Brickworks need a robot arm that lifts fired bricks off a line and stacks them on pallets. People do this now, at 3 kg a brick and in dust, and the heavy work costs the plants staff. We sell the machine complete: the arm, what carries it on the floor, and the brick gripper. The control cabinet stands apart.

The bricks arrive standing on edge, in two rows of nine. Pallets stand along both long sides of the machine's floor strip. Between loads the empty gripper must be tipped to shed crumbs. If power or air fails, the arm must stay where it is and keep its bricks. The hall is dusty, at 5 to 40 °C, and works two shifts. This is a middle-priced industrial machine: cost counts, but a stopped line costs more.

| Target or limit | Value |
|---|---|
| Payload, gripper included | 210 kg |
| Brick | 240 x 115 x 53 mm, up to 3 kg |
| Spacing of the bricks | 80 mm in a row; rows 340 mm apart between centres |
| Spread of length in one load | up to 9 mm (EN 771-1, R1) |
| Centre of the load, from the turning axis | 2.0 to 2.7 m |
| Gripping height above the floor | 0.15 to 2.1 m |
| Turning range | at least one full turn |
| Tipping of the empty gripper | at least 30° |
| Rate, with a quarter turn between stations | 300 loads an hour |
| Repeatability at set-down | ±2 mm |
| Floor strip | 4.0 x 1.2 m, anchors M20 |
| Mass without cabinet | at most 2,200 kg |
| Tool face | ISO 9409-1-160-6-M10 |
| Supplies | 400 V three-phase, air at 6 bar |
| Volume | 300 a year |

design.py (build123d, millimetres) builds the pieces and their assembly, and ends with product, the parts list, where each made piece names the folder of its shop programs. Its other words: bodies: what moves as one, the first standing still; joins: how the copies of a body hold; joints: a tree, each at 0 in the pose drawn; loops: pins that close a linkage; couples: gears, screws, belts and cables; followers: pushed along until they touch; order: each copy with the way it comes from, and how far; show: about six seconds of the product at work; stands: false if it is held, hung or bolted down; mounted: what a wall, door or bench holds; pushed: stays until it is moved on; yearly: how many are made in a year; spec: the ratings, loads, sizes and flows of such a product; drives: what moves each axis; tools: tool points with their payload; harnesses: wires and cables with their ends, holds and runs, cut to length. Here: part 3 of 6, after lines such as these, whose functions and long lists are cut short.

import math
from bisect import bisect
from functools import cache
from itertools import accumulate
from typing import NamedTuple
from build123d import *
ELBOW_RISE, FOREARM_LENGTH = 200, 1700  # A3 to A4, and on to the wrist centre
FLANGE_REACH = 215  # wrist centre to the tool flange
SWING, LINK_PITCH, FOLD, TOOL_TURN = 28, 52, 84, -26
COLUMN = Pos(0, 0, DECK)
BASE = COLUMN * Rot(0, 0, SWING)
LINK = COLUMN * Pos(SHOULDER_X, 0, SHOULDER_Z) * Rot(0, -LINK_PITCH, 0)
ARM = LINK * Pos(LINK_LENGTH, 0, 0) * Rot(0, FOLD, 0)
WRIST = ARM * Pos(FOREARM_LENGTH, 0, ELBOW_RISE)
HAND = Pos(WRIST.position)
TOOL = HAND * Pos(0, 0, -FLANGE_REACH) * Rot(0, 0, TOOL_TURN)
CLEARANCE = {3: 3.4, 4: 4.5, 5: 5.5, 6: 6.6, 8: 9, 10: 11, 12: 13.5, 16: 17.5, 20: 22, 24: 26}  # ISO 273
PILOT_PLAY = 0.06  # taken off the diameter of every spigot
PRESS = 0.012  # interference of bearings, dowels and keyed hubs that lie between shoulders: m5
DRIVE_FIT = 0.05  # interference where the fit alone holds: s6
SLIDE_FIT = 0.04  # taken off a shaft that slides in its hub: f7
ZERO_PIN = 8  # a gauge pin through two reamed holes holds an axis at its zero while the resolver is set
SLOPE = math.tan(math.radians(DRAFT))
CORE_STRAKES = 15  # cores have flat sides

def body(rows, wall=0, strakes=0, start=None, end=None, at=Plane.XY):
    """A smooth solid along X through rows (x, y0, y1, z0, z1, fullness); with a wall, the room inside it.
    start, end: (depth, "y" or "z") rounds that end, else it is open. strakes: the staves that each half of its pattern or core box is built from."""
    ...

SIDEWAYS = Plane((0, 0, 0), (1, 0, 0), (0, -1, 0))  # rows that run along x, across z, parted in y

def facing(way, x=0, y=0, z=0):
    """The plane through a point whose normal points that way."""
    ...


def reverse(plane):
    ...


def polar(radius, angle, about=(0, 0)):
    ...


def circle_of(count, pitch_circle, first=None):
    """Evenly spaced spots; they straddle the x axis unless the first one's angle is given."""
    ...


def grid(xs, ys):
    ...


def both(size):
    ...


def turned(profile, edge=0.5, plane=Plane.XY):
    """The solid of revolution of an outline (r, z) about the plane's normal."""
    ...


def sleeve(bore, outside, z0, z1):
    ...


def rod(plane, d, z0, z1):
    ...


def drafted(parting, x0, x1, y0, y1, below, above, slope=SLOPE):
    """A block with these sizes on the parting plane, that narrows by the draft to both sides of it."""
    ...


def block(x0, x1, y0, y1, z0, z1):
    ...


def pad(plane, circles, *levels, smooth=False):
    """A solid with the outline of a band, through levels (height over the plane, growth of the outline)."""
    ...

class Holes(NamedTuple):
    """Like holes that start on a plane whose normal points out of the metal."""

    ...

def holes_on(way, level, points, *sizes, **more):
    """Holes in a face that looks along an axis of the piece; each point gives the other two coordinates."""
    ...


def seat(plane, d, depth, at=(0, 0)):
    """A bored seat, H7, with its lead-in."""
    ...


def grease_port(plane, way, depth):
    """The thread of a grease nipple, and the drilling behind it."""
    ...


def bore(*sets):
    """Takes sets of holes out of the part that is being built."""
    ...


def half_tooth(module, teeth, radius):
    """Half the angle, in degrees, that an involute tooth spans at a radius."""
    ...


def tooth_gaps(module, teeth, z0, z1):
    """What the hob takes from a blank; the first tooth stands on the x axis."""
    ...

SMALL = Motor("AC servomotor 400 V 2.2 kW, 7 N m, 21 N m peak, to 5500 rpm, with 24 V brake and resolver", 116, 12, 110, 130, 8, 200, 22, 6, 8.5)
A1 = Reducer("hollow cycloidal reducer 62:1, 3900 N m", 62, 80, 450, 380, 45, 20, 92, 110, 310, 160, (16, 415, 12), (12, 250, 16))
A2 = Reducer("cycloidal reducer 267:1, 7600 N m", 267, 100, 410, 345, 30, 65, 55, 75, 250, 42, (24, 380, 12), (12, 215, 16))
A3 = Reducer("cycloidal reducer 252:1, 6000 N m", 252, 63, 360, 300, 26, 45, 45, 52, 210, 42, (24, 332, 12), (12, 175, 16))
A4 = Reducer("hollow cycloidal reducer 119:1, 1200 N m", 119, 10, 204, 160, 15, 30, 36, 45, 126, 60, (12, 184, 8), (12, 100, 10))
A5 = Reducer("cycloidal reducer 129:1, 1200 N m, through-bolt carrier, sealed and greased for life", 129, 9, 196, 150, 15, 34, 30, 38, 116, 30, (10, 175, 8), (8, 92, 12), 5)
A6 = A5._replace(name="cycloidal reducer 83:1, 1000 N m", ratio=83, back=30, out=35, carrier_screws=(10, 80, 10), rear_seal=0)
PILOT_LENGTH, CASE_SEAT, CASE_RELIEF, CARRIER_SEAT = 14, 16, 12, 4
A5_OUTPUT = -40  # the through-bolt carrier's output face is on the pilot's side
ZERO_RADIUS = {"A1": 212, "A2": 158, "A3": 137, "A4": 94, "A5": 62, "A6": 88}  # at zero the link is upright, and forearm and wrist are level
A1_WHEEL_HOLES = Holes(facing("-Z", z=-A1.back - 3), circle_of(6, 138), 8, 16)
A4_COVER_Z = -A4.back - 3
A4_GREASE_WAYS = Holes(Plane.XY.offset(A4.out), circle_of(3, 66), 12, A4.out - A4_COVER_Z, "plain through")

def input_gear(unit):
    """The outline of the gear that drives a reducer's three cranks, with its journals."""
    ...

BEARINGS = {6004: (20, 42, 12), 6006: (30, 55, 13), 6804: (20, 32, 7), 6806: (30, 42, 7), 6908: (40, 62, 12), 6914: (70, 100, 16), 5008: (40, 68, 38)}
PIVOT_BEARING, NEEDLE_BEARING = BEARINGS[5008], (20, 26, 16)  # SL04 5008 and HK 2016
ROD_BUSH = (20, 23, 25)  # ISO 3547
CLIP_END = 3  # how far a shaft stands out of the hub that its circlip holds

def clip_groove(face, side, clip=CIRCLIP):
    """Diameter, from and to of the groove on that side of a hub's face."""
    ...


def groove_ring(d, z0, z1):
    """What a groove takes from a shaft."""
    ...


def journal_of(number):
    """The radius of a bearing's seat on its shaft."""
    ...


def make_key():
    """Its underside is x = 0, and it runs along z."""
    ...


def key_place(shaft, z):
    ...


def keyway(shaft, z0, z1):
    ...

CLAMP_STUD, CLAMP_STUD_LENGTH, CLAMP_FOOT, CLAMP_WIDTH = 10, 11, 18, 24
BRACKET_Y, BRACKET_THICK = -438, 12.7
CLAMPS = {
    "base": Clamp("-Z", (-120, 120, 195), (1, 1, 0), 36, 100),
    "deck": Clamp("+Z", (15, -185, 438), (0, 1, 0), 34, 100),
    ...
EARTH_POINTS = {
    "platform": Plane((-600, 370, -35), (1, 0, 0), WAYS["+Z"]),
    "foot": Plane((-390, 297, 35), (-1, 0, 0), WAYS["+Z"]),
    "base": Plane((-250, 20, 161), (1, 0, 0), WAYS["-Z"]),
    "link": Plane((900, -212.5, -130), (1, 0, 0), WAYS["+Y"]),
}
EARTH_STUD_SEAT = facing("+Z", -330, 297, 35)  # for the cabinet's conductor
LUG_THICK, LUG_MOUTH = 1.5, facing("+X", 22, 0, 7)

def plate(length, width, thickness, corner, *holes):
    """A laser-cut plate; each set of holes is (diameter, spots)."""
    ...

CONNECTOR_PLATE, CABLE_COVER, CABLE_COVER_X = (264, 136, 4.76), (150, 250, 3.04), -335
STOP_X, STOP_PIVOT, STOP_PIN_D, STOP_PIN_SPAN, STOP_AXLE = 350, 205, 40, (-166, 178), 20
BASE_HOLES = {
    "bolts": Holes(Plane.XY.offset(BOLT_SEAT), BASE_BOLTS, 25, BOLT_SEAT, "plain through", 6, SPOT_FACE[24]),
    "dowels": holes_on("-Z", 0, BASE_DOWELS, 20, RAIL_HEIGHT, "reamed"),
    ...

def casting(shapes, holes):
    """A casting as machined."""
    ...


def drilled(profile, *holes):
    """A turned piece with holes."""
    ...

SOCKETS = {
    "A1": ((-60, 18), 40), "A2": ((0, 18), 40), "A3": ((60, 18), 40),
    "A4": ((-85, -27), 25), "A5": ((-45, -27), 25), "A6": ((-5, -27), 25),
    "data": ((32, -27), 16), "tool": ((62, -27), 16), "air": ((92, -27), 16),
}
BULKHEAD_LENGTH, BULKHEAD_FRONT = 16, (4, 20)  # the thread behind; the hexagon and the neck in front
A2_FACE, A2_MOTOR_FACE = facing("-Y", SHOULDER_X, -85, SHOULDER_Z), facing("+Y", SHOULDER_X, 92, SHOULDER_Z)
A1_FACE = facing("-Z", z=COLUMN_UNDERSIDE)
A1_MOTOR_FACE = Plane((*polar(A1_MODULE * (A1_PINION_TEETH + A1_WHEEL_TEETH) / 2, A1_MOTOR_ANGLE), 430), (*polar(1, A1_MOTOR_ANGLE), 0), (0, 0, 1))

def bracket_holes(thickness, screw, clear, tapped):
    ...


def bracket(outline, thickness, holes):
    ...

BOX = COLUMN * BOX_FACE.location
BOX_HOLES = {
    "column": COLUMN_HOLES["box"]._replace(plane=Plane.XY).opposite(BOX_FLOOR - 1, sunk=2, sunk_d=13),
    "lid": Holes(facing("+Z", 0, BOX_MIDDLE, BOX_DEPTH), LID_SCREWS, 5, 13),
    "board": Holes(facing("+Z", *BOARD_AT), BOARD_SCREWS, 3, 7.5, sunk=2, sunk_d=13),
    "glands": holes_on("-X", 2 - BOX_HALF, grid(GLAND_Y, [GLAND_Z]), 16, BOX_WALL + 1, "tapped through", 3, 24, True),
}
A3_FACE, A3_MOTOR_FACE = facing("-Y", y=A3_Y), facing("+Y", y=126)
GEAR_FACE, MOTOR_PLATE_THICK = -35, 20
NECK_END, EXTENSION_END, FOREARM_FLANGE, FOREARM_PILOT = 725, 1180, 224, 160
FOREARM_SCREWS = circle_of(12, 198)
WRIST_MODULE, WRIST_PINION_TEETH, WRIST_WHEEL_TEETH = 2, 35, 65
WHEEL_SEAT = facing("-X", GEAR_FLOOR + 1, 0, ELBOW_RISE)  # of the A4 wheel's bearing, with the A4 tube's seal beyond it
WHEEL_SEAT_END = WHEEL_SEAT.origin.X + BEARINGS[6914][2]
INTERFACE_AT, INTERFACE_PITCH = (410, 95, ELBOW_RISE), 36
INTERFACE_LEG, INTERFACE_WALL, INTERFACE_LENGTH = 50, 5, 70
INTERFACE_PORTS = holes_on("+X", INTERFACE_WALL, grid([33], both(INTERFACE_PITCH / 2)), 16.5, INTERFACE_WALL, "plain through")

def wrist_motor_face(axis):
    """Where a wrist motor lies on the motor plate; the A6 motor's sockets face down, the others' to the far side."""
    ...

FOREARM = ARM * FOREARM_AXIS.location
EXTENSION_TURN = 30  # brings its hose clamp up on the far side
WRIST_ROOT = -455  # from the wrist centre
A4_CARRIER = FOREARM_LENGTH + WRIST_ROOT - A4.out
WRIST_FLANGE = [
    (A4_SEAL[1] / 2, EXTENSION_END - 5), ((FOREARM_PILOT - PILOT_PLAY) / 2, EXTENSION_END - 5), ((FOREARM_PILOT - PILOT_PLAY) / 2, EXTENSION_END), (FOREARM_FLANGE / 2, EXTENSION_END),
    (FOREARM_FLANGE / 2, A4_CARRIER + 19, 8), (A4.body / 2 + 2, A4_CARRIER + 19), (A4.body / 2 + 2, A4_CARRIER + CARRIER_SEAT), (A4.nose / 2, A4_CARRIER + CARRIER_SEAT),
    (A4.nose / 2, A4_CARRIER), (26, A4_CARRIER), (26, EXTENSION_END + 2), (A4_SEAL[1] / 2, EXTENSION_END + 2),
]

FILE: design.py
WRIST_FLANGE_HOLES = {
    "extension": Holes(facing("-Z", z=EXTENSION_END), FOREARM_SCREWS, 10, 23),
    "carrier": A4.carrier_holes(facing("-Z", z=A4_CARRIER - 14), 14, sunk=11),
    "zero": Holes(facing("-Z", z=EXTENSION_END), [(ZERO_RADIUS["A4"], 0)], ZERO_PIN, A4_CARRIER + 19 - EXTENSION_END, "reamed"),
    **grease_port(facing("+Y", 0, FOREARM_FLANGE / 2, EXTENSION_END + 12), 8, 87),
}


def make_wrist_flange():
    return drilled(WRIST_FLANGE, *WRIST_FLANGE_HOLES.values())


# The three drive tubes and their gears. The gear case is closed and holds 0.5 litre of fluid grease. The wheels run one in the
# other, on ball bearings between its wall and the motor plate; each tube is located at the wrist and slides in its wheel
MITRE_MODULE, MITRE_TEETH, MITRE_FACE = 2.5, 25, 13
MITRE_FRONT, MITRE_KEY, MITRE_BACK = 24.5, 39, 52  # from the apex
A5_APEX, A6_APEX = -300, -220  # from the wrist centre
ROOT_CARTRIDGE, CARTRIDGE_LIP = 102, 8  # from the apex of A5 to the flange that carries its tube, and that flange's thickness
ROOT_END = FOREARM_LENGTH + A5_APEX - ROOT_CARTRIDGE - CARTRIDGE_LIP
# A head on the A5 tube carries the A6 tube on two bearings, right behind its mitre gear.
HEAD_D, HEAD_SPACER = 38, (20, 24, 12)
HEAD_REAR, HEAD_FRONT = FOREARM_LENGTH + A5_APEX - MITRE_FRONT, FOREARM_LENGTH + A6_APEX - MITRE_BACK
HEAD_FLOOR = HEAD_FRONT - 2 * BEARINGS[6804][2] - HEAD_SPACER[2]
# The A5 tube is made in two halves. The socket of the rear one holds a sealed needle bearing, which carries the A6 tube on a hardened
# length; the front half's spigot is pressed in behind it, and would slip at 150 N m against a peak of 29. So joined, the two tubes
# would whirl at 3,700 rpm and the A4 tube above 4,400; they run at 2,850.
A5_JOINT, A5_SPIGOT, RACE_MARGIN = 745, 40, 8
DRILL_CONE = 0.6  # the slope that a 118 degree drill leaves on the socket's floor
NEEDLE_Z = A5_JOINT - A5_SPIGOT - NEEDLE_BEARING[2] - 1
RACE_SPAN = (round(NEEDLE_Z) - RACE_MARGIN, round(NEEDLE_Z) + NEEDLE_BEARING[2] + RACE_MARGIN)
# Seals in the root cartridge and the tube head, and plugs in the A6 tube, keep the oil in the wrist; one in the A4 reducer's input keeps its grease in.
A5_SEAL, A6_SEAL, TUBE_PLUG = (30, 40, 7), (20, 28, 6), (0, 14, 15, 1.5)
TUBE_SKIN, TUBE_WALL = 0.5, 4.5  # of the drawn tube, before grinding
SHRINK_SPAN = (ROOT_END - 8, ROOT_END)  # a ring, shrunk on, holds the A5 tube in its two bearings


class Tube(NamedTuple):
    d: float
    rear: float
    front: float
    rear_key: float
    front_key: float
    teeth: tuple  # where its wheel's teeth lie
    seats: tuple  # where each begins, and its interference; behind them the tube is ground to slide

    @property
    def rounds(self):
        """Diameter, from and to of each ground length."""
        starts, fits = zip((self.rear, -SLIDE_FIT), *self.seats)
        return [(self.d + fit, z0, z1) for fit, z0, z1 in zip(fits, starts, (*starts[1:], self.front))]

    @property
    def outline(self):
        inside = self.d / 2 + TUBE_SKIN - TUBE_WALL
        return [(inside, self.rear), *((d / 2, z) for d, *span in self.rounds for z in span), (inside, self.front)]


TUBES = {
    "A4": Tube(40, 27, A4_CARRIER + 34, 41, A4_CARRIER + 20, (12, 30), ((A4_CARRIER + 2, DRIVE_FIT),)),
    "A5": Tube(30, 0, HEAD_FLOOR - A6_SEAL[2] - 1, 14, FOREARM_LENGTH + A5_APEX - MITRE_KEY, (-10, 8), ((SHRINK_SPAN[0], PRESS), (FOREARM_LENGTH + A5_APEX - MITRE_BACK, DRIVE_FIT))),
    "A6": Tube(20, -40, FOREARM_LENGTH + A6_APEX - MITRE_FRONT, -23, FOREARM_LENGTH + A6_APEX - MITRE_KEY, (-32, -14), (*zip(RACE_SPAN, (0, -SLIDE_FIT)), (HEAD_FLOOR, PRESS), (HEAD_FRONT, DRIVE_FIT))),
}
TUBE_HEAD = [(15, HEAD_REAR), (HEAD_D / 2, HEAD_REAR), (HEAD_D / 2, HEAD_FRONT), (16, HEAD_FRONT), (16, HEAD_FLOOR), (A6_SEAL[1] / 2, HEAD_FLOOR), (A6_SEAL[1] / 2, TUBES["A5"].front, 0), (15, TUBES["A5"].front)]
SHRINK_BORE = TUBES["A5"].d - SLIDE_FIT
SHRINK_RING = sleeve(SHRINK_BORE, 35, *SHRINK_SPAN)
WHEEL_TIP = WRIST_MODULE * (WRIST_WHEEL_TEETH + 2) / 2
PLATE_BEARING_Z = GEAR_FACE - BEARINGS[6806][2]
A4_HUB, A5_HUB, A6_HUB = map(journal_of, (6914, 6908, 6806))
WHEELS = {
    "A4": [(31, 12), (WHEEL_TIP, 12), (WHEEL_TIP, 30), (39, 30), (39, WHEEL_SEAT.origin.X), (A4_HUB, WHEEL_SEAT.origin.X), (A4_HUB, WHEEL_SEAT_END), (20, WHEEL_SEAT_END), (20, 25), (28, 25), (28, 24), (31, 24)],
    "A5": [(21, -10), (WHEEL_TIP, -10), (WHEEL_TIP, 8), (23, 8), (23, 12), (A5_HUB, 12), (A5_HUB, 24), (15, 24), (15, -2), (19, -2), (19, -3), (21, -3)],
    "A6": [(10, PLATE_BEARING_Z), (A6_HUB, PLATE_BEARING_Z), (A6_HUB, GEAR_FACE), (17, GEAR_FACE), (17, -32), (WHEEL_TIP, -32), (WHEEL_TIP, -14), (17, -14), (17, -10), (A6_HUB, -10), (A6_HUB, -3), (10, -3)],
}


def make_tube_head():
    return turned(TUBE_HEAD)


def make_shrink_ring():
    return turned(SHRINK_RING)


def a5_halves():
    """The outlines of the A5 tube's rear and front halves."""
    (inside, rear), (r, _), *seats = TUBES["A5"].outline
    socket, spigot, tip = NEEDLE_BEARING[1] / 2, (NEEDLE_BEARING[1] + DRIVE_FIT) / 2, A5_JOINT - A5_SPIGOT
    return (
        [(inside, rear), (r, rear), (r, A5_JOINT), (socket, A5_JOINT, 0.5), (socket, NEEDLE_Z), (inside, NEEDLE_Z - DRILL_CONE * (socket - inside))],
        [(inside, tip), (spigot, tip, 0.5), (spigot, A5_JOINT), (r, A5_JOINT), *seats],
    )


A5_REAR_HALF, A5_FRONT_HALF = a5_halves()


def make_drive_tube(axis, half=None):
    tube = TUBES[axis]
    with BuildPart() as shaft:
        add(turned(half or tube.outline, 0))
        add([key_place(tube.d, z) * make_key() for z in (tube.rear_key, tube.front_key)], mode=Mode.SUBTRACT)
    return shaft.part


def make_drive_wheel(axis):
    with BuildPart() as wheel:
        add(turned(WHEELS[axis]))
        add([keyway(TUBES[axis].d, -50, 80), tooth_gaps(WRIST_MODULE, WRIST_WHEEL_TEETH, -50, 80)], mode=Mode.SUBTRACT)
    return wheel.part


def wrist_pinion(axis):
    z0, z1 = (z - GEAR_FACE + MOTOR_PLATE_THICK for z in TUBES[axis].teeth)
    return SMALL, WRIST_MODULE, WRIST_PINION_TEETH, z0 - 1, z1 + 1


def make_a4_cover():
    return drilled(sleeve(A4.bore, A4.body - CASE_RELIEF, A4_COVER_Z, -A4.back), A4_GREASE_WAYS)


def make_a4_input():
    floor = FOREARM_LENGTH + WRIST_ROOT - TUBES["A4"].front
    seal_seat = [(18, A4_COVER_Z + A5_SEAL[2]), (A5_SEAL[1] / 2, A4_COVER_Z + A5_SEAL[2]), (A5_SEAL[1] / 2, A4_COVER_Z)]
    with BuildPart() as shaft:
        add(turned([*seal_seat, (A4.bore / 2 - 0.03, A4_COVER_Z), *input_gear(A4)[1:], (A4.bore / 2 - 0.03, A4.out - 2), (TUBES["A4"].d / 2, A4.out - 2), (TUBES["A4"].d / 2, floor), (18, floor)]))
        add(keyway(TUBES["A4"].d, floor, A4.out), mode=Mode.SUBTRACT)
    return shaft.part


@cache
def make_mitre_gear(shaft):
    """A hardened mitre gear; the apex is the origin, and the first tooth stands on the x axis."""
    cone = MITRE_MODULE * MITRE_TEETH / math.sqrt(2)
    toe = 1 - MITRE_FACE / cone
    heel = lambda height: ((cone + height) / math.sqrt(2), (cone - height) / math.sqrt(2))  # r, z of a point that high above the pitch cone
    flank = [(heel(h)[0] / heel(h)[1], 0.97 * math.sqrt(2) * half_tooth(MITRE_MODULE, math.sqrt(2) * MITRE_TEETH, cone + h)) for h in (MITRE_MODULE * k for k in (-1.25, -0.4, 0.3, 1))]
    rim = [polar(r, k * 360 / MITRE_TEETH + side * half) for k in range(MITRE_TEETH) for side in (-1, 1) for r, half in flank[::-side]]
    (root_r, root_z), (tip_r, tip_z) = heel(-2 * MITRE_MODULE), heel(1.2 * MITRE_MODULE)
    with BuildPart() as gear:
        for z in (15, 40):
            with BuildSketch(Plane.XY.offset(z)):
                Polygon(*((x * z, y * z) for x, y in rim), align=None)
        loft(ruled=True)
        add(turned([(0, toe * root_z), (toe * root_r, toe * root_z), (toe * tip_r, toe * tip_z), (tip_r, tip_z), (root_r, root_z), (0, root_z)], 0), mode=Mode.INTERSECT)
        add(turned([(0, root_z), (22, root_z), (22, MITRE_BACK - 1), (shaft / 2 + 1.9, MITRE_BACK - 1), (shaft / 2 + 1.9, MITRE_BACK), (0, MITRE_BACK)], 0))
        add([rod(Plane.XY, shaft, 0, MITRE_BACK), keyway(shaft, 0, MITRE_BACK)], mode=Mode.SUBTRACT)
    return gear.part


# ---------------------------------------------------------------- wrist (frame WRIST: the origin is the wrist centre)

WRIST_HALF, FORK_HALF, A5_RANGE = 132, 106, 122.5
WRIST_SIDE = [(0, 0, 120), (-280, 0, 95)]
# Rows: x, z from and to, y from and to, fullness.
WRIST_ROWS = [(WRIST_ROOT, -108, 108, -108, 108, 2), (-420, -117, 117, -117, 117, 2.3), (-370, -124, 124, -124, 124, 3.2), (-290, -122, 122, -126, 126, 4.5), (-220, -112, 112, -126, 126, 5), (-150, -96, 96, -124, 124, 5)]
WRIST_WALL, NOSE_X, NOSE_RADIUS = 14, -215, 55
A4_FACE, A5_FACE = facing("-X", WRIST_ROOT), facing("-Y", y=-95)
A5_BOSS_D, A5_BOSS_Y = 222, -61
A4_DRAIN = facing("+Y", -414, 114)  # opens the room behind the A4 reducer
CARTRIDGE_D, CARTRIDGE_FLANGE, BEVEL_SEAL, WRIST_BUFFER = 70, 104, (25, 38, 7), (25, 21, 6, 10)
CARTRIDGE_SCREWS = circle_of(4, 88)
COVER_NOTCHES = (-78, -30, 30, 78, -85, 85, 100, 152, 208, 260)  # the way that each screw's notch opens
COVER_SCREWS = [*(polar(110, a) for a in COVER_NOTCHES[:4]), *grid([-145], both(97)), *(polar(85, a, WRIST_SIDE[1]) for a in COVER_NOTCHES[6:])]
COVER_FACES = [facing(way).offset(WRIST_HALF) for way in ("-Y", "+Y")]
# Each mitre gear's place: apex, where its key points, and its axis toward the hub.
A5_SIDE, A6_SIDE = Plane((A5_APEX, 0, 0), (-1, 0, 0), (0, -1, 0)), Plane((A6_APEX, 0, 0), (1, 0, 0), (0, 1, 0))
BEND = 90 - (FOLD - LINK_PITCH)
A6_CROSS = Plane((0, 0, 0), (1, 0, 0), (0, 1, 0))
A5_DRIVER = Plane((A5_APEX, 0, 0), (0, 1, 0), (-1, 0, 0))
A6_DRIVER = Plane((A6_APEX, 0, 0), (0, 1, 0), (-1, 0, 0))

NOSE_FLANKS = [Plane(Vector(NOSE_X, 0, 0) + normal * NOSE_RADIUS + Vector(-abs(normal.Z), 0, side * normal.X) * 22, (0, 1, 0), normal) for side in (-1, 1) for normal in [Vector(math.sin(math.radians(A5_RANGE)), 0, -side * math.cos(math.radians(A5_RANGE)))]]
# Pulleys and belts: HTD 5M, 25 wide, each with a roller on an eccentric that sets its tension
BELT_PITCH, BELT_WIDTH, PULLEY_TEETH, PULLEY_LENGTH = 5, 25, 40, 36
PULLEY_RADIUS = PULLEY_TEETH * BELT_PITCH / (2 * math.pi)
BELT_BACK = PULLEY_RADIUS + 1.2
ROLLER_D, ROLLER_THROW, ROLLER_GRIP = 40, 8, 32
ROLLER_Y = round(BELT_BACK) + ROLLER_D / 2 - ROLLER_THROW
WRIST_HOLES = {
    "A4 seat": seat(A4_FACE, A4.body, CASE_SEAT),
    "A4 case": A4.case_holes(A4_FACE, 17),
    "root seat": Holes(A5_DRIVER.offset(ROOT_CARTRIDGE), [(0, 0)], CARTRIDGE_D, 32, "seat", 5, CARTRIDGE_FLANGE + 4),
    "root cartridge": Holes(A5_DRIVER.offset(ROOT_CARTRIDGE), CARTRIDGE_SCREWS, 6, 14),
    "A5 seat": Holes(A5_FACE, [(0, 0)], A5.body, A5_BOSS_Y - A5_FACE.origin.Y + 1, "seat", WRIST_HALF + A5_FACE.origin.Y, A5.outside + 4),
    "A5 case": A5.case_holes(A5_FACE, 17),
    **{f"{name} seat": seat(plane.offset(WRIST_HALF), CARTRIDGE_D, 42) for name, plane in (("A5 side", A5_SIDE), ("A6 side", A6_SIDE), ("A6 cross", A6_CROSS))},
    **{name: Holes(plane.offset(WRIST_HALF), CARTRIDGE_SCREWS, 6, 14) for name, plane in (("A5 side", A5_SIDE), ("A6 side", A6_SIDE), ("A6 cross", A6_CROSS))},
    "near cover": Holes(COVER_FACES[0], COVER_SCREWS, 6, 13),
    "far cover": Holes(COVER_FACES[1], COVER_SCREWS, 6, 13),
    "near roller": Holes(COVER_FACES[0], [(A5_APEX / 2, ROLLER_Y)], 8, 15),
    "far roller": Holes(COVER_FACES[1], [(A6_APEX / 2, ROLLER_Y)], 8, 15),
    "clamp": CLAMPS["wrist hose"].hole(sunk=0),
    "oil": Holes(COVER_FACES[1], [(-320, 0)], 18, 26, "tapped through", fine=True),
    "A4 drain": Holes(A4_DRAIN, [(0, 0)], 18, 15, sunk=7, fine=True),
    "A4 drain way": Holes(A4_DRAIN, [(0, 0)], 13, 39, "plain through"),
    "zero": Holes(COVER_FACES[1], [(ZERO_RADIUS["A5"], 0)], ZERO_PIN, WRIST_HALF - FORK_HALF, "reamed"),
    **{f"buffer {k}": Holes(plane, [(0, 0)], 6, WRIST_WALL + 1, "tapped through") for k, plane in enumerate(NOSE_FLANKS)},
}


def fork_gap(grow=0):
    """The room in which the swing housing turns; the wrist's nose reaches into it from behind."""
    radius, slant = NOSE_RADIUS - grow, A5_RANGE - 90
    tips = [polar(radius, angle, (NOSE_X, 0)) for angle in (slant, 0, -slant)]
    upper, lower = polar(130, A5_RANGE, tips[0]), polar(130, -A5_RANGE, tips[2])
    with BuildPart() as gap:
        with BuildSketch(Plane.XZ):
            with BuildLine():
                ThreePointArc(*tips)
                Polyline(tips[2], lower, (150, lower[1]), (150, upper[1]), upper, tips[0])
            make_face()
        extrude(amount=FORK_HALF + grow, both=True)
    return gap.part


@cache
def wrist_casting(strakes=0):
    with BuildPart() as outside:
        add(pad(Plane.XZ, WRIST_SIDE, (-WRIST_HALF, 0), (0, SLOPE * WRIST_HALF), (WRIST_HALF, 0)))
        add(body(WRIST_ROWS, 0, strakes, at=SIDEWAYS))
        add(CLAMPS["wrist hose"].post(45))
    bulkhead = A5_APEX - ROOT_CARTRIDGE
    with BuildPart() as room:
        add(body(WRIST_ROWS, WRIST_WALL, CORE_STRAKES, at=SIDEWAYS))
        add([fork_gap(WRIST_WALL), block(-500, bulkhead + 30, -150, 150, -150, 150)], mode=Mode.SUBTRACT)
        add([rod(plane, CARTRIDGE_FLANGE + 2, WRIST_HALF - 40, WRIST_HALF) for plane in (A5_SIDE, A6_SIDE)], mode=Mode.SUBTRACT)
        add([rod(plane, CARTRIDGE_D - 8, 60, WRIST_HALF + 20) for plane in (A5_SIDE, A6_SIDE, A5_DRIVER)])
        add(rod(A4_FACE, A4.body - 8, WRIST_ROOT - bulkhead + 4, 20))
    with BuildPart() as gap:
        add(fork_gap())
        add(rod(facing("-Y", y=A5_BOSS_Y), A5_BOSS_D, 0, 60), mode=Mode.SUBTRACT)
        add([rod(A5_FACE, A5.body - 8, -40, 10), rod(A5_FACE, A5.outside - 4, 4, 60), rod(A6_CROSS, CARTRIDGE_D - 8, 60, WRIST_HALF + 20)])
    return outside.part, Compound([*room.solids(), *gap.solids()])


def make_wrist_body():
    return casting(wrist_casting(), WRIST_HOLES)


# A rubber plug shuts the hole for the gauge pin of A5, and keeps dust and water off the far belt
ZERO_PLUG_D, ZERO_PLUG_SHANK, ZERO_PLUG_HEAD = ZERO_PIN + 1.5, 10, (13, 2)
ZERO_PLUG = [
    (0, -ZERO_PLUG_SHANK), (ZERO_PLUG_D / 2, -ZERO_PLUG_SHANK, 1.5), (ZERO_PLUG_D / 2, 0),
    (ZERO_PLUG_HEAD[0] / 2, 0), (ZERO_PLUG_HEAD[0] / 2, ZERO_PLUG_HEAD[1]), (0, ZERO_PLUG_HEAD[1]),
]


def make_zero_plug():
    return turned(ZERO_PLUG)


COVER_OUTSIDE = [(0, 0), (14, -0.8), (28, -3), (40, -8), (49, -16), (55, -27), (58, -40)]  # height, growth of the outline
COVER_INSIDE = [(0, -21), (30, -22), (45, -28), (50, -42)]
COVER_PANEL = [(28, 0, 36), (-40, 0, 36)]
COVER_HOLES = Holes(Plane.XY.offset(19), COVER_SCREWS, 6, 19, "clear", 3)


@cache
def cover_casting():
    with BuildPart() as outside:
        add(pad(Plane.XY, WRIST_SIDE, *COVER_OUTSIDE, smooth=True))
        add(pad(Plane.XY.offset(COVER_OUTSIDE[-1][0]), COVER_PANEL, (-2.5, 0), (1, 4)), mode=Mode.SUBTRACT)
        notches = [[(*spot, 6.5), (*polar(20, angle, spot), 11)] for spot, angle in zip(COVER_SCREWS, COVER_NOTCHES)]
        add([pad(COVER_HOLES.plane, notch, (2, 0), (42, 1.5)) for notch in notches], mode=Mode.SUBTRACT)
    return outside.part, pad(Plane.XY, WRIST_SIDE, *COVER_INSIDE)


@cache
def make_wrist_cover():
    return casting(cover_casting(), {"screws": COVER_HOLES})


def cartridge_outline(face, number, seal):
    """A sleeve with a bearing at each end, and a seat for a seal behind the outer one; z counts from the apex of the mitre gear that it carries."""
    r, width, end, fit = BEARINGS[number][1] / 2, BEARINGS[number][2], face + CARTRIDGE_LIP, CARTRIDGE_D / 2 - 0.005
    step, shoulder, floor = seal[1] / 2, r - 2, end - width - seal[2] - 1
    rib = [(step, floor), (step - 2.5, floor), (step - 2.5, floor - 3), (shoulder, floor - 3)]
    outside = [(fit, MITRE_BACK, 1), (fit, face), (CARTRIDGE_FLANGE / 2, face), (CARTRIDGE_FLANGE / 2, end)]
    return [(r, MITRE_BACK), *outside, (r, end), (r, end - width), (step, end - width, 0.3), *rib, (shoulder, MITRE_BACK + width), (r, MITRE_BACK + width)]


def cartridge_holes(face):
    return Holes(Plane.XY.offset(face + CARTRIDGE_LIP), CARTRIDGE_SCREWS, 6, CARTRIDGE_LIP, "clear")


@cache
def make_cartridge(face, number, seal):
    return drilled(cartridge_outline(face, number, seal), cartridge_holes(face))


PULLEY_Y = WRIST_HALF + CARTRIDGE_LIP
BELT_Y = PULLEY_Y + 22
PULLEY_KEY = PULLEY_Y + 20
JOURNAL = journal_of(6004)
PULLEY_END, COLLAR_SPAN = PULLEY_Y + PULLEY_LENGTH, (MITRE_BACK + BEARINGS[6004][2], PULLEY_Y - BEARINGS[6004][2])
MITRE_GROOVE, PULLEY_GROOVE = clip_groove(MITRE_FRONT, -1), clip_groove(PULLEY_END, 1)
# Both bearings stop on the shaft's collar, and the seal runs on it; circlips hold gear and pulley against the bearings.
BEVEL_SHAFT = [
    (0, MITRE_FRONT - CLIP_END), (JOURNAL, MITRE_FRONT - CLIP_END), (JOURNAL, COLLAR_SPAN[0]), (BEVEL_SEAL[0] / 2, COLLAR_SPAN[0], 1),
    (BEVEL_SEAL[0] / 2, COLLAR_SPAN[1]), (JOURNAL, COLLAR_SPAN[1]), (JOURNAL, PULLEY_END + CLIP_END), (0, PULLEY_END + CLIP_END),
]


def keyed_shaft(profile, *ends, shift=0):
    """Each end is the place of a key and the groove of a circlip, counted from the point that lies at shift."""
    with BuildPart() as shaft:
        add(turned(profile))
        with Locations((0, 0, shift)):
            for key, groove in ends:
                add([key_place(20, key) * make_key(), groove_ring(*groove)], mode=Mode.SUBTRACT)
    return shaft.part


@cache
def make_bevel_shaft():
    return keyed_shaft(BEVEL_SHAFT, (MITRE_KEY, MITRE_GROOVE), (PULLEY_KEY, PULLEY_GROOVE))


def make_a5_input():
    shoulder, end = (y + A5_FACE.origin.Y for y in (PULLEY_Y, PULLEY_END + CLIP_END))
    return keyed_shaft([(0, -16), *input_gear(A5), (A5.bore / 2 - 0.03, shoulder), (JOURNAL, shoulder), (JOURNAL, end), (0, end)], (PULLEY_KEY, PULLEY_GROOVE), shift=A5_FACE.origin.Y)


@cache
def make_pulley():
    """Flanged on the inner side only, so that the belt slides on."""
    r = PULLEY_RADIUS - 0.57
    with BuildPart() as pulley:
        add(turned([(10, 0), (13, 0), (13, 7), (35, 7), (35, 8.5), (r, 8.5), (r, PULLEY_LENGTH), (10, PULLEY_LENGTH)], 0))
        with BuildSketch(Plane.XY.offset(8.5)):
            with PolarLocations(r, PULLEY_TEETH):
                Rectangle(4.3, 3.2)
        extrude(amount=PULLEY_LENGTH, mode=Mode.SUBTRACT)
        add(keyway(20, 0, PULLEY_LENGTH), mode=Mode.SUBTRACT)
    return pulley.part


def make_belt(centres):
    """An endless belt round two like pulleys, the first at the origin."""
    half = centres + math.pi * PULLEY_RADIUS

    def point(run, depth):
        r, s = PULLEY_RADIUS - 0.56 - depth, run % half
        x, y = (s, r) if s < centres else polar(r, 90 - math.degrees((s - centres) / PULLEY_RADIUS), (centres, 0))
        return (x, y) if run % (2 * half) < half else (centres - x, -y)

    with BuildPart() as belt:
        with BuildSketch(Plane.XY.offset(-BELT_WIDTH / 2)):
            with Locations((centres / 2, 0)):
                SlotCenterToCenter(centres, 2 * BELT_BACK)
            Polygon(*[point(k * BELT_PITCH + u, depth) for k in range(round(2 * half / BELT_PITCH)) for u, depth in ((-1.5, 0), (-0.9, 1.9), (0.9, 1.9), (1.5, 0))][::-1], align=None, mode=Mode.SUBTRACT)
        extrude(amount=BELT_WIDTH)
    return belt.part


@cache
def make_tension_roller():
    """Its flange keeps the belt on."""
    r, (z0, z1) = ROLLER_D / 2, (BELT_Y - WRIST_HALF + side for side in both(BELT_WIDTH / 2 + 1))
    with BuildPart() as roller:
        with Locations((0, ROLLER_THROW)):
            add(turned([(0, 0), (15, 0), (15, z0), (r, z0), (r, z1), (r + 3, z1), (r + 3, z1 + 1.5), (0, z1 + 1.5)], 0.3))
        bore(Holes(Plane.XY.offset(ROLLER_GRIP), [(0, 0)], 8, ROLLER_GRIP, "clear", 14))
        with BuildSketch(Plane.XY.offset(z1 - 6)):
            with Locations((0, 2 * ROLLER_THROW + 2)):
                RegularPolygon(3, 6, major_radius=False)
        extrude(amount=8, mode=Mode.SUBTRACT)
    return roller.part


# ---------------------------------------------------------------- swing housing and tool flange (frame HAND: the tool points to -z)

A6_FACE = facing("-Z", z=-156)
SWING_NEAR, SWING_FAR = facing("-Y", y=A5_FACE.origin.Y - A5_OUTPUT - 3), facing("+Y", y=85)
SWING_HUB, BARREL_D, BARREL_BACK = [(0, 0, 68), (-50, -118, 22), (50, -118, 22)], 204, -113
A6_BEARING_Z, SWING_BORE, SWING_SEAL = -100, 88, (CARTRIDGE_D, BEARINGS[6914][1], 10)
# The last mitre gear's thrust, 290 N at the peak, goes through a spacer to its bearing, and on through a retainer to the reducer's case
GEAR_SPACER = sleeve(BEARINGS[6004][0] + 0.1, 26, A6_BEARING_Z, -MITRE_BACK)
RETAINER_FOOT, RETAINER_TOP, RETAINER_THICK, RETAINER_D, RETAINER_HUB = A6_FACE.origin.Z + A6.back, A6_BEARING_Z - BEARINGS[6004][2] - 0.05, 4, A6.body - CASE_RELIEF, 54
BEARING_RETAINER = [
    (18, RETAINER_FOOT), (RETAINER_D / 2, RETAINER_FOOT), (RETAINER_D / 2, RETAINER_FOOT + RETAINER_THICK),
    (RETAINER_HUB / 2 - 0.2, RETAINER_FOOT + RETAINER_THICK), (RETAINER_HUB / 2 - 0.2, RETAINER_TOP, 1), (18, RETAINER_TOP),
]
RETAINER_OIL_WAYS = Holes(facing("-Z", z=RETAINER_FOOT), circle_of(6, 66), 8, RETAINER_THICK, "plain through")
SWING_HOLES = {
    "carrier seat": seat(SWING_NEAR, A5.nose, 3),
    "carrier": A5.carrier_holes(SWING_NEAR.offset(-3), 15, "tapped"),
    "support seat": seat(SWING_FAR, SWING_SEAL[1], SWING_SEAL[2] + BEARINGS[6914][2]),
    "A6 seat": seat(A6_FACE, A6.body, CASE_SEAT),
    "A6 case": A6.case_holes(A6_FACE, 17),
    "input seat": Holes(facing("-Z", z=A6_BEARING_Z - 12), [(0, 0)], BEARINGS[6004][1], 12, "seat", 14, RETAINER_HUB),
    "retainer room": Holes(facing("-Z", z=RETAINER_FOOT), [(0, 0)], RETAINER_D + 2, RETAINER_THICK + 2, "plain"),
    "input way": Holes(facing("-Z", z=A6_BEARING_Z - 24), [(0, 0)], 34, 36, "plain through"),
    "oil ways": Holes(facing("-Z", z=A6_BEARING_Z - 24), grid(both(31), [0]), 6, 42, "plain through"),  # from the mitre gears to the reducer
    "oil": Holes(facing("+Z", 0, 25, SWING_HUB[0][2] - 1), [(0, 0)], 18, 25, "tapped through", 5, fine=True),
    "zero": holes_on("+Y", SWING_FAR.origin.Y, [(0, -ZERO_RADIUS["A5"])], ZERO_PIN, 10, "reamed blind"),
}


@cache
def swing_casting():
    with BuildPart() as outside:
        add(pad(Plane.XZ, SWING_HUB, (-SWING_FAR.origin.Y, 0), (0, 2.5), (-SWING_NEAR.origin.Y, 0)))
        add(turned([(0, A6_FACE.origin.Z), (BARREL_D / 2, A6_FACE.origin.Z), (BARREL_D / 2, BARREL_BACK + 1, 9), (0, BARREL_BACK + 1)], 0) & drafted(SIDEWAYS, -150, 150, -200, BARREL_BACK, 120, 120))
    with BuildPart() as hollow:
        add(rod(facing("+Y"), SWING_BORE, -20, SWING_FAR.origin.Y + 20))
        add(turned(sleeve(0, 70, A6_BEARING_Z + 10, 20), 6))
        add(rod(A6_FACE, A6.body - 8, -A6.back - 2, 20))
    return outside.part, hollow.part


def make_swing_housing():
    return casting(swing_casting(), SWING_HOLES)


def make_gear_spacer():
    return turned(GEAR_SPACER)


def make_bearing_retainer():
    return drilled(BEARING_RETAINER, RETAINER_OIL_WAYS)


def make_a6_input():
    end, shoulder = A6_FACE.origin.Z + MITRE_FRONT - CLIP_END, A6_FACE.origin.Z - A6_BEARING_Z + BEARINGS[6004][2]
    return keyed_shaft([(0, end), (JOURNAL, end), (JOURNAL, shoulder), (13, shoulder), (13, -16), *input_gear(A6), (A6.bore / 2 - 0.03, 18), (0, 18)], (MITRE_KEY, MITRE_GROOVE), shift=A6_FACE.origin.Z)


# A tongue under three of the A6 reducer's screws carries the last hose clamp before the tool
TONGUE = [(-72, 52), (72, 52), (72, 86), (20, 112), (20, 240), (-20, 240), (-20, 112), (-72, 86)]
TONGUE_SCREWS = [(x, y) for x, y in circle_of(*A6.case_screws[:2]) if y > TONGUE[0][1]]
TONGUE_THICK, TONGUE_RECESS = 6.35, A6.body + 2
TONGUE_HOLES = bracket_holes(TONGUE_THICK, A6.case_screws[2], TONGUE_SCREWS, [CLAMPS["swing hose"].foot[:2]])


def make_hose_tongue():
    with BuildPart() as tongue:
        add(bracket(TONGUE, TONGUE_THICK, TONGUE_HOLES))
        Cylinder(TONGUE_RECESS / 2, 4 * TONGUE_THICK, mode=Mode.SUBTRACT)
    return tongue.part


# ISO 9409-1-160-6-M10; z = 0 is the tool's face.
FLANGE_D, FLANGE_PILOT, FLANGE_CIRCLE = 200, 100, 160
FLANGE_THICK = FLANGE_REACH + A6_FACE.origin.Z - A6.out
TOOL_FLANGE = [(FLANGE_PILOT / 2, 0), (FLANGE_D / 2, 0, 1), (FLANGE_D / 2, FLANGE_THICK + 3, 1), (A6.nose / 2, FLANGE_THICK + 3), (A6.nose / 2, FLANGE_THICK), (20, FLANGE_THICK), (20, 6), (FLANGE_PILOT / 2, 6)]
TOOL_FLANGE_HOLES = {
    "tool": Holes(facing("-Z"), circle_of(6, FLANGE_CIRCLE), 10, FLANGE_THICK + 3, "tapped through"),
    "dowel": Holes(facing("-Z"), [(FLANGE_CIRCLE / 2, 0)], 10, FLANGE_THICK + 3, "reamed"),
    "zero": Holes(facing("-Z"), [(-ZERO_RADIUS["A6"], 0)], ZERO_PIN, FLANGE_THICK + 3, "reamed"),
    "carrier": A6.carrier_holes(facing("-Z", z=16), FLANGE_THICK - 16, sunk=10),
}


def make_tool_flange():
    return drilled(TOOL_FLANGE, *TOOL_FLANGE_HOLES.values())


# ---------------------------------------------------------------- tool tube and gripper (frame TOOL)

TUBE_D, TOOL_TUBE_WALL, TUBE_FLANGE_D, TUBE_FLANGE_THICK = 133, 10, 210, 30
# The flange has a bevelled neck, and a spigot that centres the tube and backs the root of the butt weld that fills the bevel.
# Swung to and fro at 0.6 g with its bricks, the weld has a stress range of 16 MPa; its class, 71 of EN 1993-1-9, endures 52
WELD_ROOT, WELD_BEVEL, ROOT_FACE, NECK_BLEND, BACKING_LENGTH = -56, 14, 1.5, 3, 12
TOOL_TUBE_BORE = TUBE_D - 2 * TOOL_TUBE_WALL
TUBE_FLANGE = [
    (40, WELD_ROOT - BACKING_LENGTH), (TOOL_TUBE_BORE / 2 - 0.25, WELD_ROOT - BACKING_LENGTH, 2), (TOOL_TUBE_BORE / 2 - 0.25, WELD_ROOT), (TOOL_TUBE_BORE / 2 + ROOT_FACE, WELD_ROOT),
    (TUBE_D / 2, WELD_ROOT + WELD_BEVEL), (TUBE_D / 2, -TUBE_FLANGE_THICK - NECK_BLEND), (TUBE_D / 2 + NECK_BLEND, -TUBE_FLANGE_THICK),
    (TUBE_FLANGE_D / 2, -TUBE_FLANGE_THICK, 2), (TUBE_FLANGE_D / 2, 0, 1),
    ((FLANGE_PILOT - PILOT_PLAY) / 2, 0), ((FLANGE_PILOT - PILOT_PLAY) / 2, 5, 1), (40, 5),
]
TUBE_FLANGE_HOLES = [*(TOOL_FLANGE_HOLES[name].opposite(TUBE_FLANGE_THICK) for name in ("tool", "zero")), TOOL_FLANGE_HOLES["dowel"].opposite(TUBE_FLANGE_THICK, "reamed")]
PROFILE, SLOT_PITCH, CORE_BORE = 80, 40, 6.8  # 80 x 80 profile, slot 8
SLOT = [(4.1, 0), (4.1, -4.3), (10, -4.3), (10, -7), (5, -12.2)]
PROFILE_CAVITY = [(37, 7.5), (32, 7.5), (26, 13), (16, 13)]  # one eighth of it
FRAME_LENGTH, FRAME_Y, FRAME_TOP, CROSS_X = 1120, 420, -808, 80
END_X, END_LENGTH, CROSS_LENGTH = (FRAME_LENGTH - PROFILE) / 2, 2 * FRAME_Y - PROFILE, 2 * FRAME_Y + PROFILE
WASHER = (8.4, 16, 1.6)  # ISO 7089, under each head that bears on a profile
ADAPTER = (300, 340, 15.88)
ADAPTER_TOP = FRAME_TOP + PROFILE + ADAPTER[2]
ADAPTER_SCREWS = grid([x + slot for x in both(CROSS_X) for slot in both(SLOT_PITCH / 2)], both(145))
ADAPTER_FACE = Plane.XY.offset(ADAPTER[2])
ADAPTER_HOLES = [Holes(ADAPTER_FACE, ADAPTER_SCREWS, 8, ADAPTER[2], "clear"), Holes(ADAPTER_FACE, [CLAMPS["tool hose"].foot[:2]], CLAMP_STUD, ADAPTER[2], "tapped through")]
TOOL_TUBE_LENGTH = WELD_ROOT - ADAPTER_TOP


def diagonal(x, y=0):
    """Two opposite core bores of a profile."""
    return [(x + step, y + step) for step in both(SLOT_PITCH / 2)]


SIDE_PROFILE_HOLES = holes_on("-Y", -PROFILE / 2, [spot for x in both(END_X) for spot in diagonal(x)], 8, PROFILE, "clear")
END_PROFILE_HOLES = [Holes(facing(way).offset(END_LENGTH / 2), diagonal(0), 8, 22, "tapped through") for way in ("-X", "+X")]
CROSS_PROFILE_HOLES = holes_on("+Z", PROFILE / 2, [spot for x in both(FRAME_Y) for spot in diagonal(x)], 8, PROFILE, "clear")


def make_tube_flange():
    return drilled(TUBE_FLANGE, *TUBE_FLANGE_HOLES)


def make_tool_tube():
    return turned(sleeve(TOOL_TUBE_BORE, TUBE_D, 0, TOOL_TUBE_LENGTH), 0)


def make_adapter_plate():
    with BuildPart() as adapter:
        add(plate(*ADAPTER, 15, (100, [(0, 0)])))
        bore(*ADAPTER_HOLES)
    return adapter.part


def all_round(points):
    """One side's points, repeated on the other three."""
    return [polar(math.hypot(x, y), math.degrees(math.atan2(y, x)) + turn) for turn in (0, 90, 180, 270) for x, y in points]


def profile_section():
    """The outline of the aluminium profile and that of its cavity."""
    half = PROFILE / 2
    slots = [(half + depth, middle + side * width) for middle in both(SLOT_PITCH / 2) for side in (-1, 1) for width, depth in SLOT[::-side]]
    return all_round([(half, 2.5 - half), *slots, (half, half - 2.5)]), all_round([*PROFILE_CAVITY, *((y, x) for x, y in PROFILE_CAVITY[::-1])])


def slotted_profile(length, *holes):
    outline, cavity = profile_section()
    with BuildPart() as profile:
        with BuildSketch(Plane.YZ.offset(-length / 2)):
            Polygon(*outline, align=None)
            Polygon(*cavity, align=None, mode=Mode.SUBTRACT)
            with GridLocations(SLOT_PITCH, SLOT_PITCH, 2, 2):
                Circle(CORE_BORE / 2, mode=Mode.SUBTRACT)
        extrude(amount=length)
        bore(*holes)
    return profile.part


def make_side_profile():
    return slotted_profile(FRAME_LENGTH, SIDE_PROFILE_HOLES)


def make_end_profile():
    return slotted_profile(END_LENGTH, *END_PROFILE_HOLES)


def make_cross_profile():
    return slotted_profile(CROSS_LENGTH, CROSS_PROFILE_HOLES)


@cache
def make_slot_nut():
    """The profile's face is z = 0."""
    half = [(3.9, -1), (3.9, -4.3), (6.9, -4.3), (6.9, -7), (4, -10)]
    with BuildPart() as nut:
        with BuildSketch(Plane.YZ):
            Polygon(*half[::-1], *((-y, z) for y, z in half), align=None)
        extrude(amount=11, both=True)
        Cylinder(4, 30, mode=Mode.SUBTRACT)
    return nut.part


def make_profile_cap():
    with BuildPart() as cap:
        add(plate(PROFILE, PROFILE, 4, 4))
        with GridLocations(SLOT_PITCH, SLOT_PITCH, 2, 2):
            Cylinder((CORE_BORE + DRIVE_FIT) / 2, 8, align=(Align.CENTER, Align.CENTER, Align.MAX))
    return cap.part


# Two rows of nine bricks, 240 long, are gripped by their ends. Each cylinder pushes one outer comb,
# and through two pull rods the like comb of the other row; a rocker between the two sets keeps the bricks in the middle.
# At 6 bar each sponge-rubber pad presses with 160 N and gives 12 mm, which evens out the bricks' lengths: one that is 9 mm shorter
# than the rest (EN 771-1, range R1) still has 100 N. Dusty, at a friction of 0.5, it is held with 100 N, and with 87 N once the pads
# have set by 1 mm
JAWS_X, ROD_Z, JAW_TIP, JAW_STROKE, JAW_GAP = -140, -928, -1085, 25, 252
BRICK_LENGTH, PAD_GIVE = 240, 12
JAWS = TOOL * Pos(JAWS_X, 0, ROD_Z)
JAW_SETS = [JAWS * Rot(0, 0, turn) * facing("+Y").location for turn in (0, 180)]  # z is the way that each closes, y is down
FINGERS, FINGER_PITCH, FINGER_WIDTH, FINGER_FOOT, COMB_BAR, COMB_THICK, JAW_PAD = 9, 80, 40, (70, 30), 60, 9.53, (66, 28, 32)
COMB_RIB, COMB_RIB_Y = (700, 40, 6.35), -22.5  # keeps the comb straight within 0.4 mm
FINGER_X = [(k - (FINGERS - 1) / 2) * FINGER_PITCH for k in range(FINGERS)]
FINGER_LENGTH, JAW_PAD_CORNER = ROD_Z - JAW_TIP, 4
GUIDE_BAR = (630, 2 * (FRAME_TOP - PROFILE - ROD_Z), 25)
GUIDE_FACE = GUIDE_BAR[2] / 2 - FRAME_Y - SLOT_PITCH / 2
AIR_CYLINDER, AIR_BORE, AIR_ROD, AIR_ROD_OUT, AIR_SCREWS, AIR_PORTS = (96, 54 + JAW_STROKE), 80, 20, 10, grid(both(36), both(36)), (14, 44)  # ISO 21287
AIR_DROP = (AIR_CYLINDER[0] - GUIDE_BAR[1]) / 2 + 1  # the cylinder lies so far under the pull rods, to clear the frame
GUIDE_LUG = (100, AIR_DROP + AIR_CYLINDER[0] / 2)  # width, and reach from the rods, of the lug that takes its lower screws
OUTER_COMB = GUIDE_FACE + AIR_CYLINDER[1] + AIR_ROD_OUT
COMB_Z = (OUTER_COMB, -OUTER_COMB - 2 * (COMB_THICK + JAW_PAD[2]) - JAW_GAP)
PULL_ROD_X, PULL_ROD_D, PULL_ROD_LENGTH = (-260, 200), 19.95, 2 * FRAME_Y + 120
PULL_ROD_LEAD = [(PULL_ROD_D / 2, PULL_ROD_LENGTH / 2 - 3), (PULL_ROD_D / 2 - 0.4, PULL_ROD_LENGTH / 2)]
PULL_ROD_LEADS = [(r, -z) for r, z in PULL_ROD_LEAD[::-1]], PULL_ROD_LEAD
HUB_D, HUB_LENGTH, COMB_HOLE = 42, 22, 28  # a spigot finds each hub its place, and the bores are reamed after welding
JAW_HUB = [(ROD_BUSH[0] / 2, -8), (COMB_HOLE / 2 - 0.15, -8), (COMB_HOLE / 2 - 0.15, 0), (HUB_D / 2, 0), (HUB_D / 2, HUB_LENGTH), (ROD_BUSH[0] / 2, HUB_LENGTH)]
JAW_HUB_HOLE = Holes(facing("+Y", 0, HUB_D / 2, HUB_LENGTH / 2), [(0, 0)], 8, 13, "tapped through")
ROD_COLLAR, ROCKER_PIN = sleeve(ROD_BUSH[0], HUB_D, 0, HUB_LENGTH), (10, 28)
ROCKER_PIN_HOLE = Holes(facing("-Y", 0, -HUB_D / 2, HUB_LENGTH / 2), [(0, 0)], ROCKER_PIN[0], 13, "reamed")
ROCKER_X, ROCKER_ARM, ROCKER_Y = (PULL_ROD_X[1] - PULL_ROD_X[0]) / 2, -sum(PULL_ROD_X) / 2, FRAME_Y - SLOT_PITCH / 2
ROCKER_SWING = math.degrees(math.atan2(JAW_STROKE / 2, ROCKER_ARM))
ROCKER_WIDTH, ROCKER_THICK, ROCKER_JOURNAL, ROCKER_DROP, ROCKER_GRIP, LASER_PLAY = 30, 6.35, 16, 7, 10, 0.3
ROCKER_PIVOT = [(0, 0), (ROCKER_JOURNAL / 2, 0), (ROCKER_JOURNAL / 2, ROCKER_DROP), (13, ROCKER_DROP), (13, ROCKER_GRIP), (0, ROCKER_GRIP)]
ROCKER_PIVOT_HOLE = Holes(Plane.XY.offset(ROCKER_GRIP), [(0, 0)], 8, ROCKER_GRIP, "clear")
HUB_SCREW = 12
HUB_SCREW_LIFT = PULL_ROD_D / 2 + HUB_SCREW - JAW_HUB_HOLE.plane.origin.Y
GUIDE_BAR_HOLES = {
    "bushes": Holes(Plane.XY, [(side * x, 0) for x in PULL_ROD_X for side in (-1, 1)], ROD_BUSH[1], GUIDE_BAR[2], "reamed"),
    "cylinder": Holes(facing("+Z", y=AIR_DROP), AIR_SCREWS, 10, GUIDE_BAR[2], "clear"),
    "frame": Holes(facing("+Y", 0, GUIDE_BAR[1] / 2, -GUIDE_BAR[2] / 2), grid((-298, -120, 120, 298), [0]), 8, GUIDE_BAR[1], "clear"),
}
AIR_CYLINDER_HOLES = Holes(facing("-Z"), AIR_SCREWS, 10, 18)
AIR_PORT_HOLES = holes_on("-X", -AIR_CYLINDER[0] / 2, grid([0], AIR_PORTS), 10, 7)
AIR_FITTING_HEIGHT = 15
REED_SWITCH = facing("-X", -AIR_CYLINDER[0] / 2 - 4, -20, 55)  # where its lead leaves
AIR_ROD_HOLE = Holes(Plane.XY.offset(AIR_CYLINDER[1] + AIR_ROD_OUT), [(0, 0)], 12, 20)
VALVE_AT, VALVE_SIZE, VALVE_FOOT = (-300, FRAME_Y - SLOT_PITCH / 2, FRAME_TOP), (110, 64, 62), 7
VALVE_SCREWS, VALVE_OUTLETS, VALVE_INLETS = grid(both(76), [0]), (-39, -13, 13, 39), both(17)
VALVE_OUTLET_Z, VALVE_INLET_Z, VALVE_PORT = 30, 42, 8
VALVE_SOCKETS = [facing("-Y", x, -VALVE_SIZE[1] / 2, 51) for x in (0, 26)]  # for the reed switches


@cache
def make_jaw_comb():
    finger = [(FINGER_WIDTH / 2, COMB_BAR / 2), (FINGER_WIDTH / 2, FINGER_LENGTH - FINGER_FOOT[1]), (FINGER_FOOT[0] / 2, FINGER_LENGTH - FINGER_FOOT[1]), (FINGER_FOOT[0] / 2, FINGER_LENGTH)]
    end = FINGERS * FINGER_PITCH / 2
    with BuildPart() as comb:
        with BuildSketch() as blank:
            fingers = [(middle + side * x, y) for middle in FINGER_X[::-1] for side in (1, -1) for x, y in finger[::side]]
            Polygon((end, -COMB_BAR / 2), (end, COMB_BAR / 2), *fingers, (-end, COMB_BAR / 2), (-end, -COMB_BAR / 2), align=None)
            fillet(blank.vertices(), 5)
            with Locations(GUIDE_BAR_HOLES["bushes"].spots):
                Circle(COMB_HOLE / 2, mode=Mode.SUBTRACT)
            with Locations((0, AIR_DROP)):
                Circle(CLEARANCE[AIR_ROD_HOLE.size] / 2, mode=Mode.SUBTRACT)
        extrude(amount=COMB_THICK)
    return comb.part


@cache
def make_comb_rib():
    return plate(*COMB_RIB, 3)


@cache
def make_jaw_pad():
    return plate(*JAW_PAD, JAW_PAD_CORNER)


def make_jaw_hub():
    return drilled(JAW_HUB, JAW_HUB_HOLE)


def make_pull_rod():
    return turned([(0, -PULL_ROD_LENGTH / 2), *(corner for lead in PULL_ROD_LEADS for corner in lead), (0, PULL_ROD_LENGTH / 2)], 0)


def make_rod_collar():
    return drilled(ROD_COLLAR, JAW_HUB_HOLE, ROCKER_PIN_HOLE)


def make_rocker():
    with BuildPart() as rocker:
        with BuildSketch():
            SlotCenterToCenter(2 * ROCKER_ARM + 4, ROCKER_WIDTH)
            Circle((ROCKER_JOURNAL + LASER_PLAY) / 2, mode=Mode.SUBTRACT)
            with Locations(grid(both(ROCKER_ARM + 1), [0])):
                SlotCenterToCenter(5, ROCKER_PIN[0] + LASER_PLAY, mode=Mode.SUBTRACT)
        extrude(amount=ROCKER_THICK)
    return rocker.part


def make_rocker_pivot():
    return drilled(ROCKER_PIVOT, ROCKER_PIVOT_HOLE)


def make_guide_bar():
    with BuildPart() as bar:
        Box(*GUIDE_BAR, align=(Align.CENTER, Align.CENTER, Align.MAX))
        Box(*GUIDE_LUG, GUIDE_BAR[2], align=(Align.CENTER, Align.MIN, Align.MAX))
        bore(*GUIDE_BAR_HOLES.values())
    return bar.part


def make_air_cylinder():
    with BuildPart() as barrel:
        add(plate(AIR_CYLINDER[0], AIR_CYLINDER[0], AIR_CYLINDER[1], 8))
        with Locations(REED_SWITCH.origin + (3, 0, -10)):
            Box(6, 6, 28)
        add([rod(Plane.XY, AIR_BORE, 8, 36 + JAW_STROKE), rod(Plane.XY, AIR_ROD + 0.06, 40, AIR_CYLINDER[1])], mode=Mode.SUBTRACT)
        bore(AIR_CYLINDER_HOLES, AIR_PORT_HOLES)
    return barrel.part


def make_air_piston():
    r, end = AIR_BORE / 2 - 0.03, AIR_ROD_HOLE.plane.origin.Z
    return drilled([(0, 8), (r, 8), (r, 36), (AIR_ROD / 2, 36), (AIR_ROD / 2, end), (0, end)], AIR_ROD_HOLE)


JAW_HOSE, CLIP_HEIGHT, CLIP_BARB, CLIP_WAYS, CLIP_X = 6, 6, 0.4, both(5), (-290, -10)
SWITCH_LEAD, LEAD_WAY = 3.5, 12


def make_hose_clip():
    """The profile's face is z = 0; two barbs catch behind the slot's lips."""
    y, z = SLOT[1]
    with BuildPart() as clip:
        with BuildSketch(Plane.XZ):
            with Locations((0, CLIP_HEIGHT)):
                RectangleRounded(32, 2 * CLIP_HEIGHT, 2)
            with Locations(grid(CLIP_WAYS, [CLIP_HEIGHT])):
                Circle(JAW_HOSE / 2, mode=Mode.SUBTRACT)
            with Locations((LEAD_WAY, CLIP_HEIGHT)):
                Circle(SWITCH_LEAD / 2, mode=Mode.SUBTRACT)
        extrude(amount=6, both=True)
        with BuildSketch(Plane.YZ):
            Polygon((y, 0), (y - 1, 0), (y - 1, z - 2), (y - 0.4, z - 2), (y + CLIP_BARB, z), (y, z), align=None)
            mirror(about=Plane.YZ)
        extrude(amount=8, both=True)
    return clip.part


def make_valve():
    with BuildPart() as valve:
        add(plate(VALVE_SIZE[0] + 66, VALVE_SIZE[1] - 20, VALVE_FOOT, 6, (CLEARANCE[8], VALVE_SCREWS)))
        add(plate(*VALVE_SIZE, 4))
        add([rod(facing("-Y", x, -VALVE_SIZE[1] / 2, VALVE_OUTLET_Z), 12, 0, VALVE_PORT) for x in VALVE_OUTLETS])
        add([rod(facing("+X", VALVE_SIZE[0] / 2, y, VALVE_INLET_Z), 16, 0, VALVE_PORT) for y in VALVE_INLETS])
        add([rod(plane, 8, 0, VALVE_PORT) for plane in VALVE_SOCKETS])
    return valve.part


# ---------------------------------------------------------------- where everything goes


def on(frame, holes, lift=0):
    """The places of a set of holes in the product."""
    return [frame * place for place in holes.places(lift)]


def pinion_turn(motor_place, wheel_place, pinion_teeth, wheel_teeth):
    """The motor's place, turned so that a gap of its pinion meets a tooth of the wheel."""
    local = Plane(wheel_place.inverse() * motor_place)
    toward = math.degrees(math.atan2(local.origin.Y, local.origin.X))
    return wheel_place * Plane(local.origin, (*polar(1, toward + 180 + (180 + toward * wheel_teeth) / pinion_teeth), 0), local.z_dir).location


OVER = Rot(180, 0, 0)
STOP_PIN_PLACE = BASE * Pos(STOP_X, 0, STOP_PIVOT)
CONNECTORS = BASE * BASE_HOLES["connector plate"].plane.location
INTERFACE = ARM * Pos(INTERFACE_AT)
PACK_JOINTS = ("pack air", "pack plug")
# Where each bulkhead fitting lies on its panel, and where its nut lies behind it.
BULKHEADS = {name: CONNECTORS * Pos(*spot, CONNECTOR_PLATE[2]) for name, (spot, _) in SOCKETS.items()} | dict(zip(PACK_JOINTS, on(INTERFACE, INTERFACE_PORTS)))
PANEL_NUTS = {name: place * Pos(0, 0, -INTERFACE_WALL if name in PACK_JOINTS else -CONNECTOR_PLATE[2]) * OVER for name, place in BULKHEADS.items()}
EARTH_LUGS = {name: (LINK if name == "link" else BASE) * plane.location for name, plane in EARTH_POINTS.items()}

EARTH_STUD = BASE * EARTH_STUD_SEAT.location
CONTACT_WASHERS = [*(lug * Pos(0, 0, LUG_THICK) for lug in EARTH_LUGS.values()), EARTH_STUD * Pos(0, 0, BULKHEAD_FRONT[0])]
BRACKET = COLUMN * facing("-Y", y=BRACKET_Y).location
LID = BOX * BOX_HOLES["lid"].plane.location
EXTENSION = FOREARM * Rot(0, 0, EXTENSION_TURN)
GEAR_COVER = FOREARM * Pos(0, 0, GEAR_FACE)
TONGUE_PLACE = HAND * Pos(0, 0, A6_FACE.origin.Z - A6.flange - TONGUE_THICK)

UNITS = {"A1": A1, "A2": A2, "A3": A3, "A4": A4, "A5": A5, "A6": A6}
CASES = {"A1": COLUMN * A1_FACE.location, "A2": COLUMN * A2_FACE.location, "A3": ARM * A3_FACE.location, "A4": WRIST * A4_FACE.location, "A5": WRIST * A5_FACE.location, "A6": HAND * A6_FACE.location}
CARRIER_TURNS = {"A1": -SWING, "A2": LINK_PITCH, "A3": FOLD, "A4": 0, "A5": FOLD - LINK_PITCH, "A6": -TOOL_TURN}
CARRIERS = {axis: CASES[axis] * Rot(0, 0, turn) for axis, turn in CARRIER_TURNS.items()}
A1_WHEEL_PLACE = CASES["A1"] * A1_WHEEL_HOLES.plane.location
MAIN_AXES, WRIST_AXES = ("A1", "A2", "A3"), ("A4", "A5", "A6")
MOTORS = {
    "A1": COLUMN * reverse(A1_MOTOR_FACE).location,
    "A2": COLUMN * reverse(A2_MOTOR_FACE).location * Rot(0, 0, 90),
    "A3": ARM * reverse(A3_MOTOR_FACE).location * Rot(0, 0, 90),
    **{axis: GEAR_COVER * reverse(wrist_motor_face(axis)).location for axis in WRIST_AXES},
}
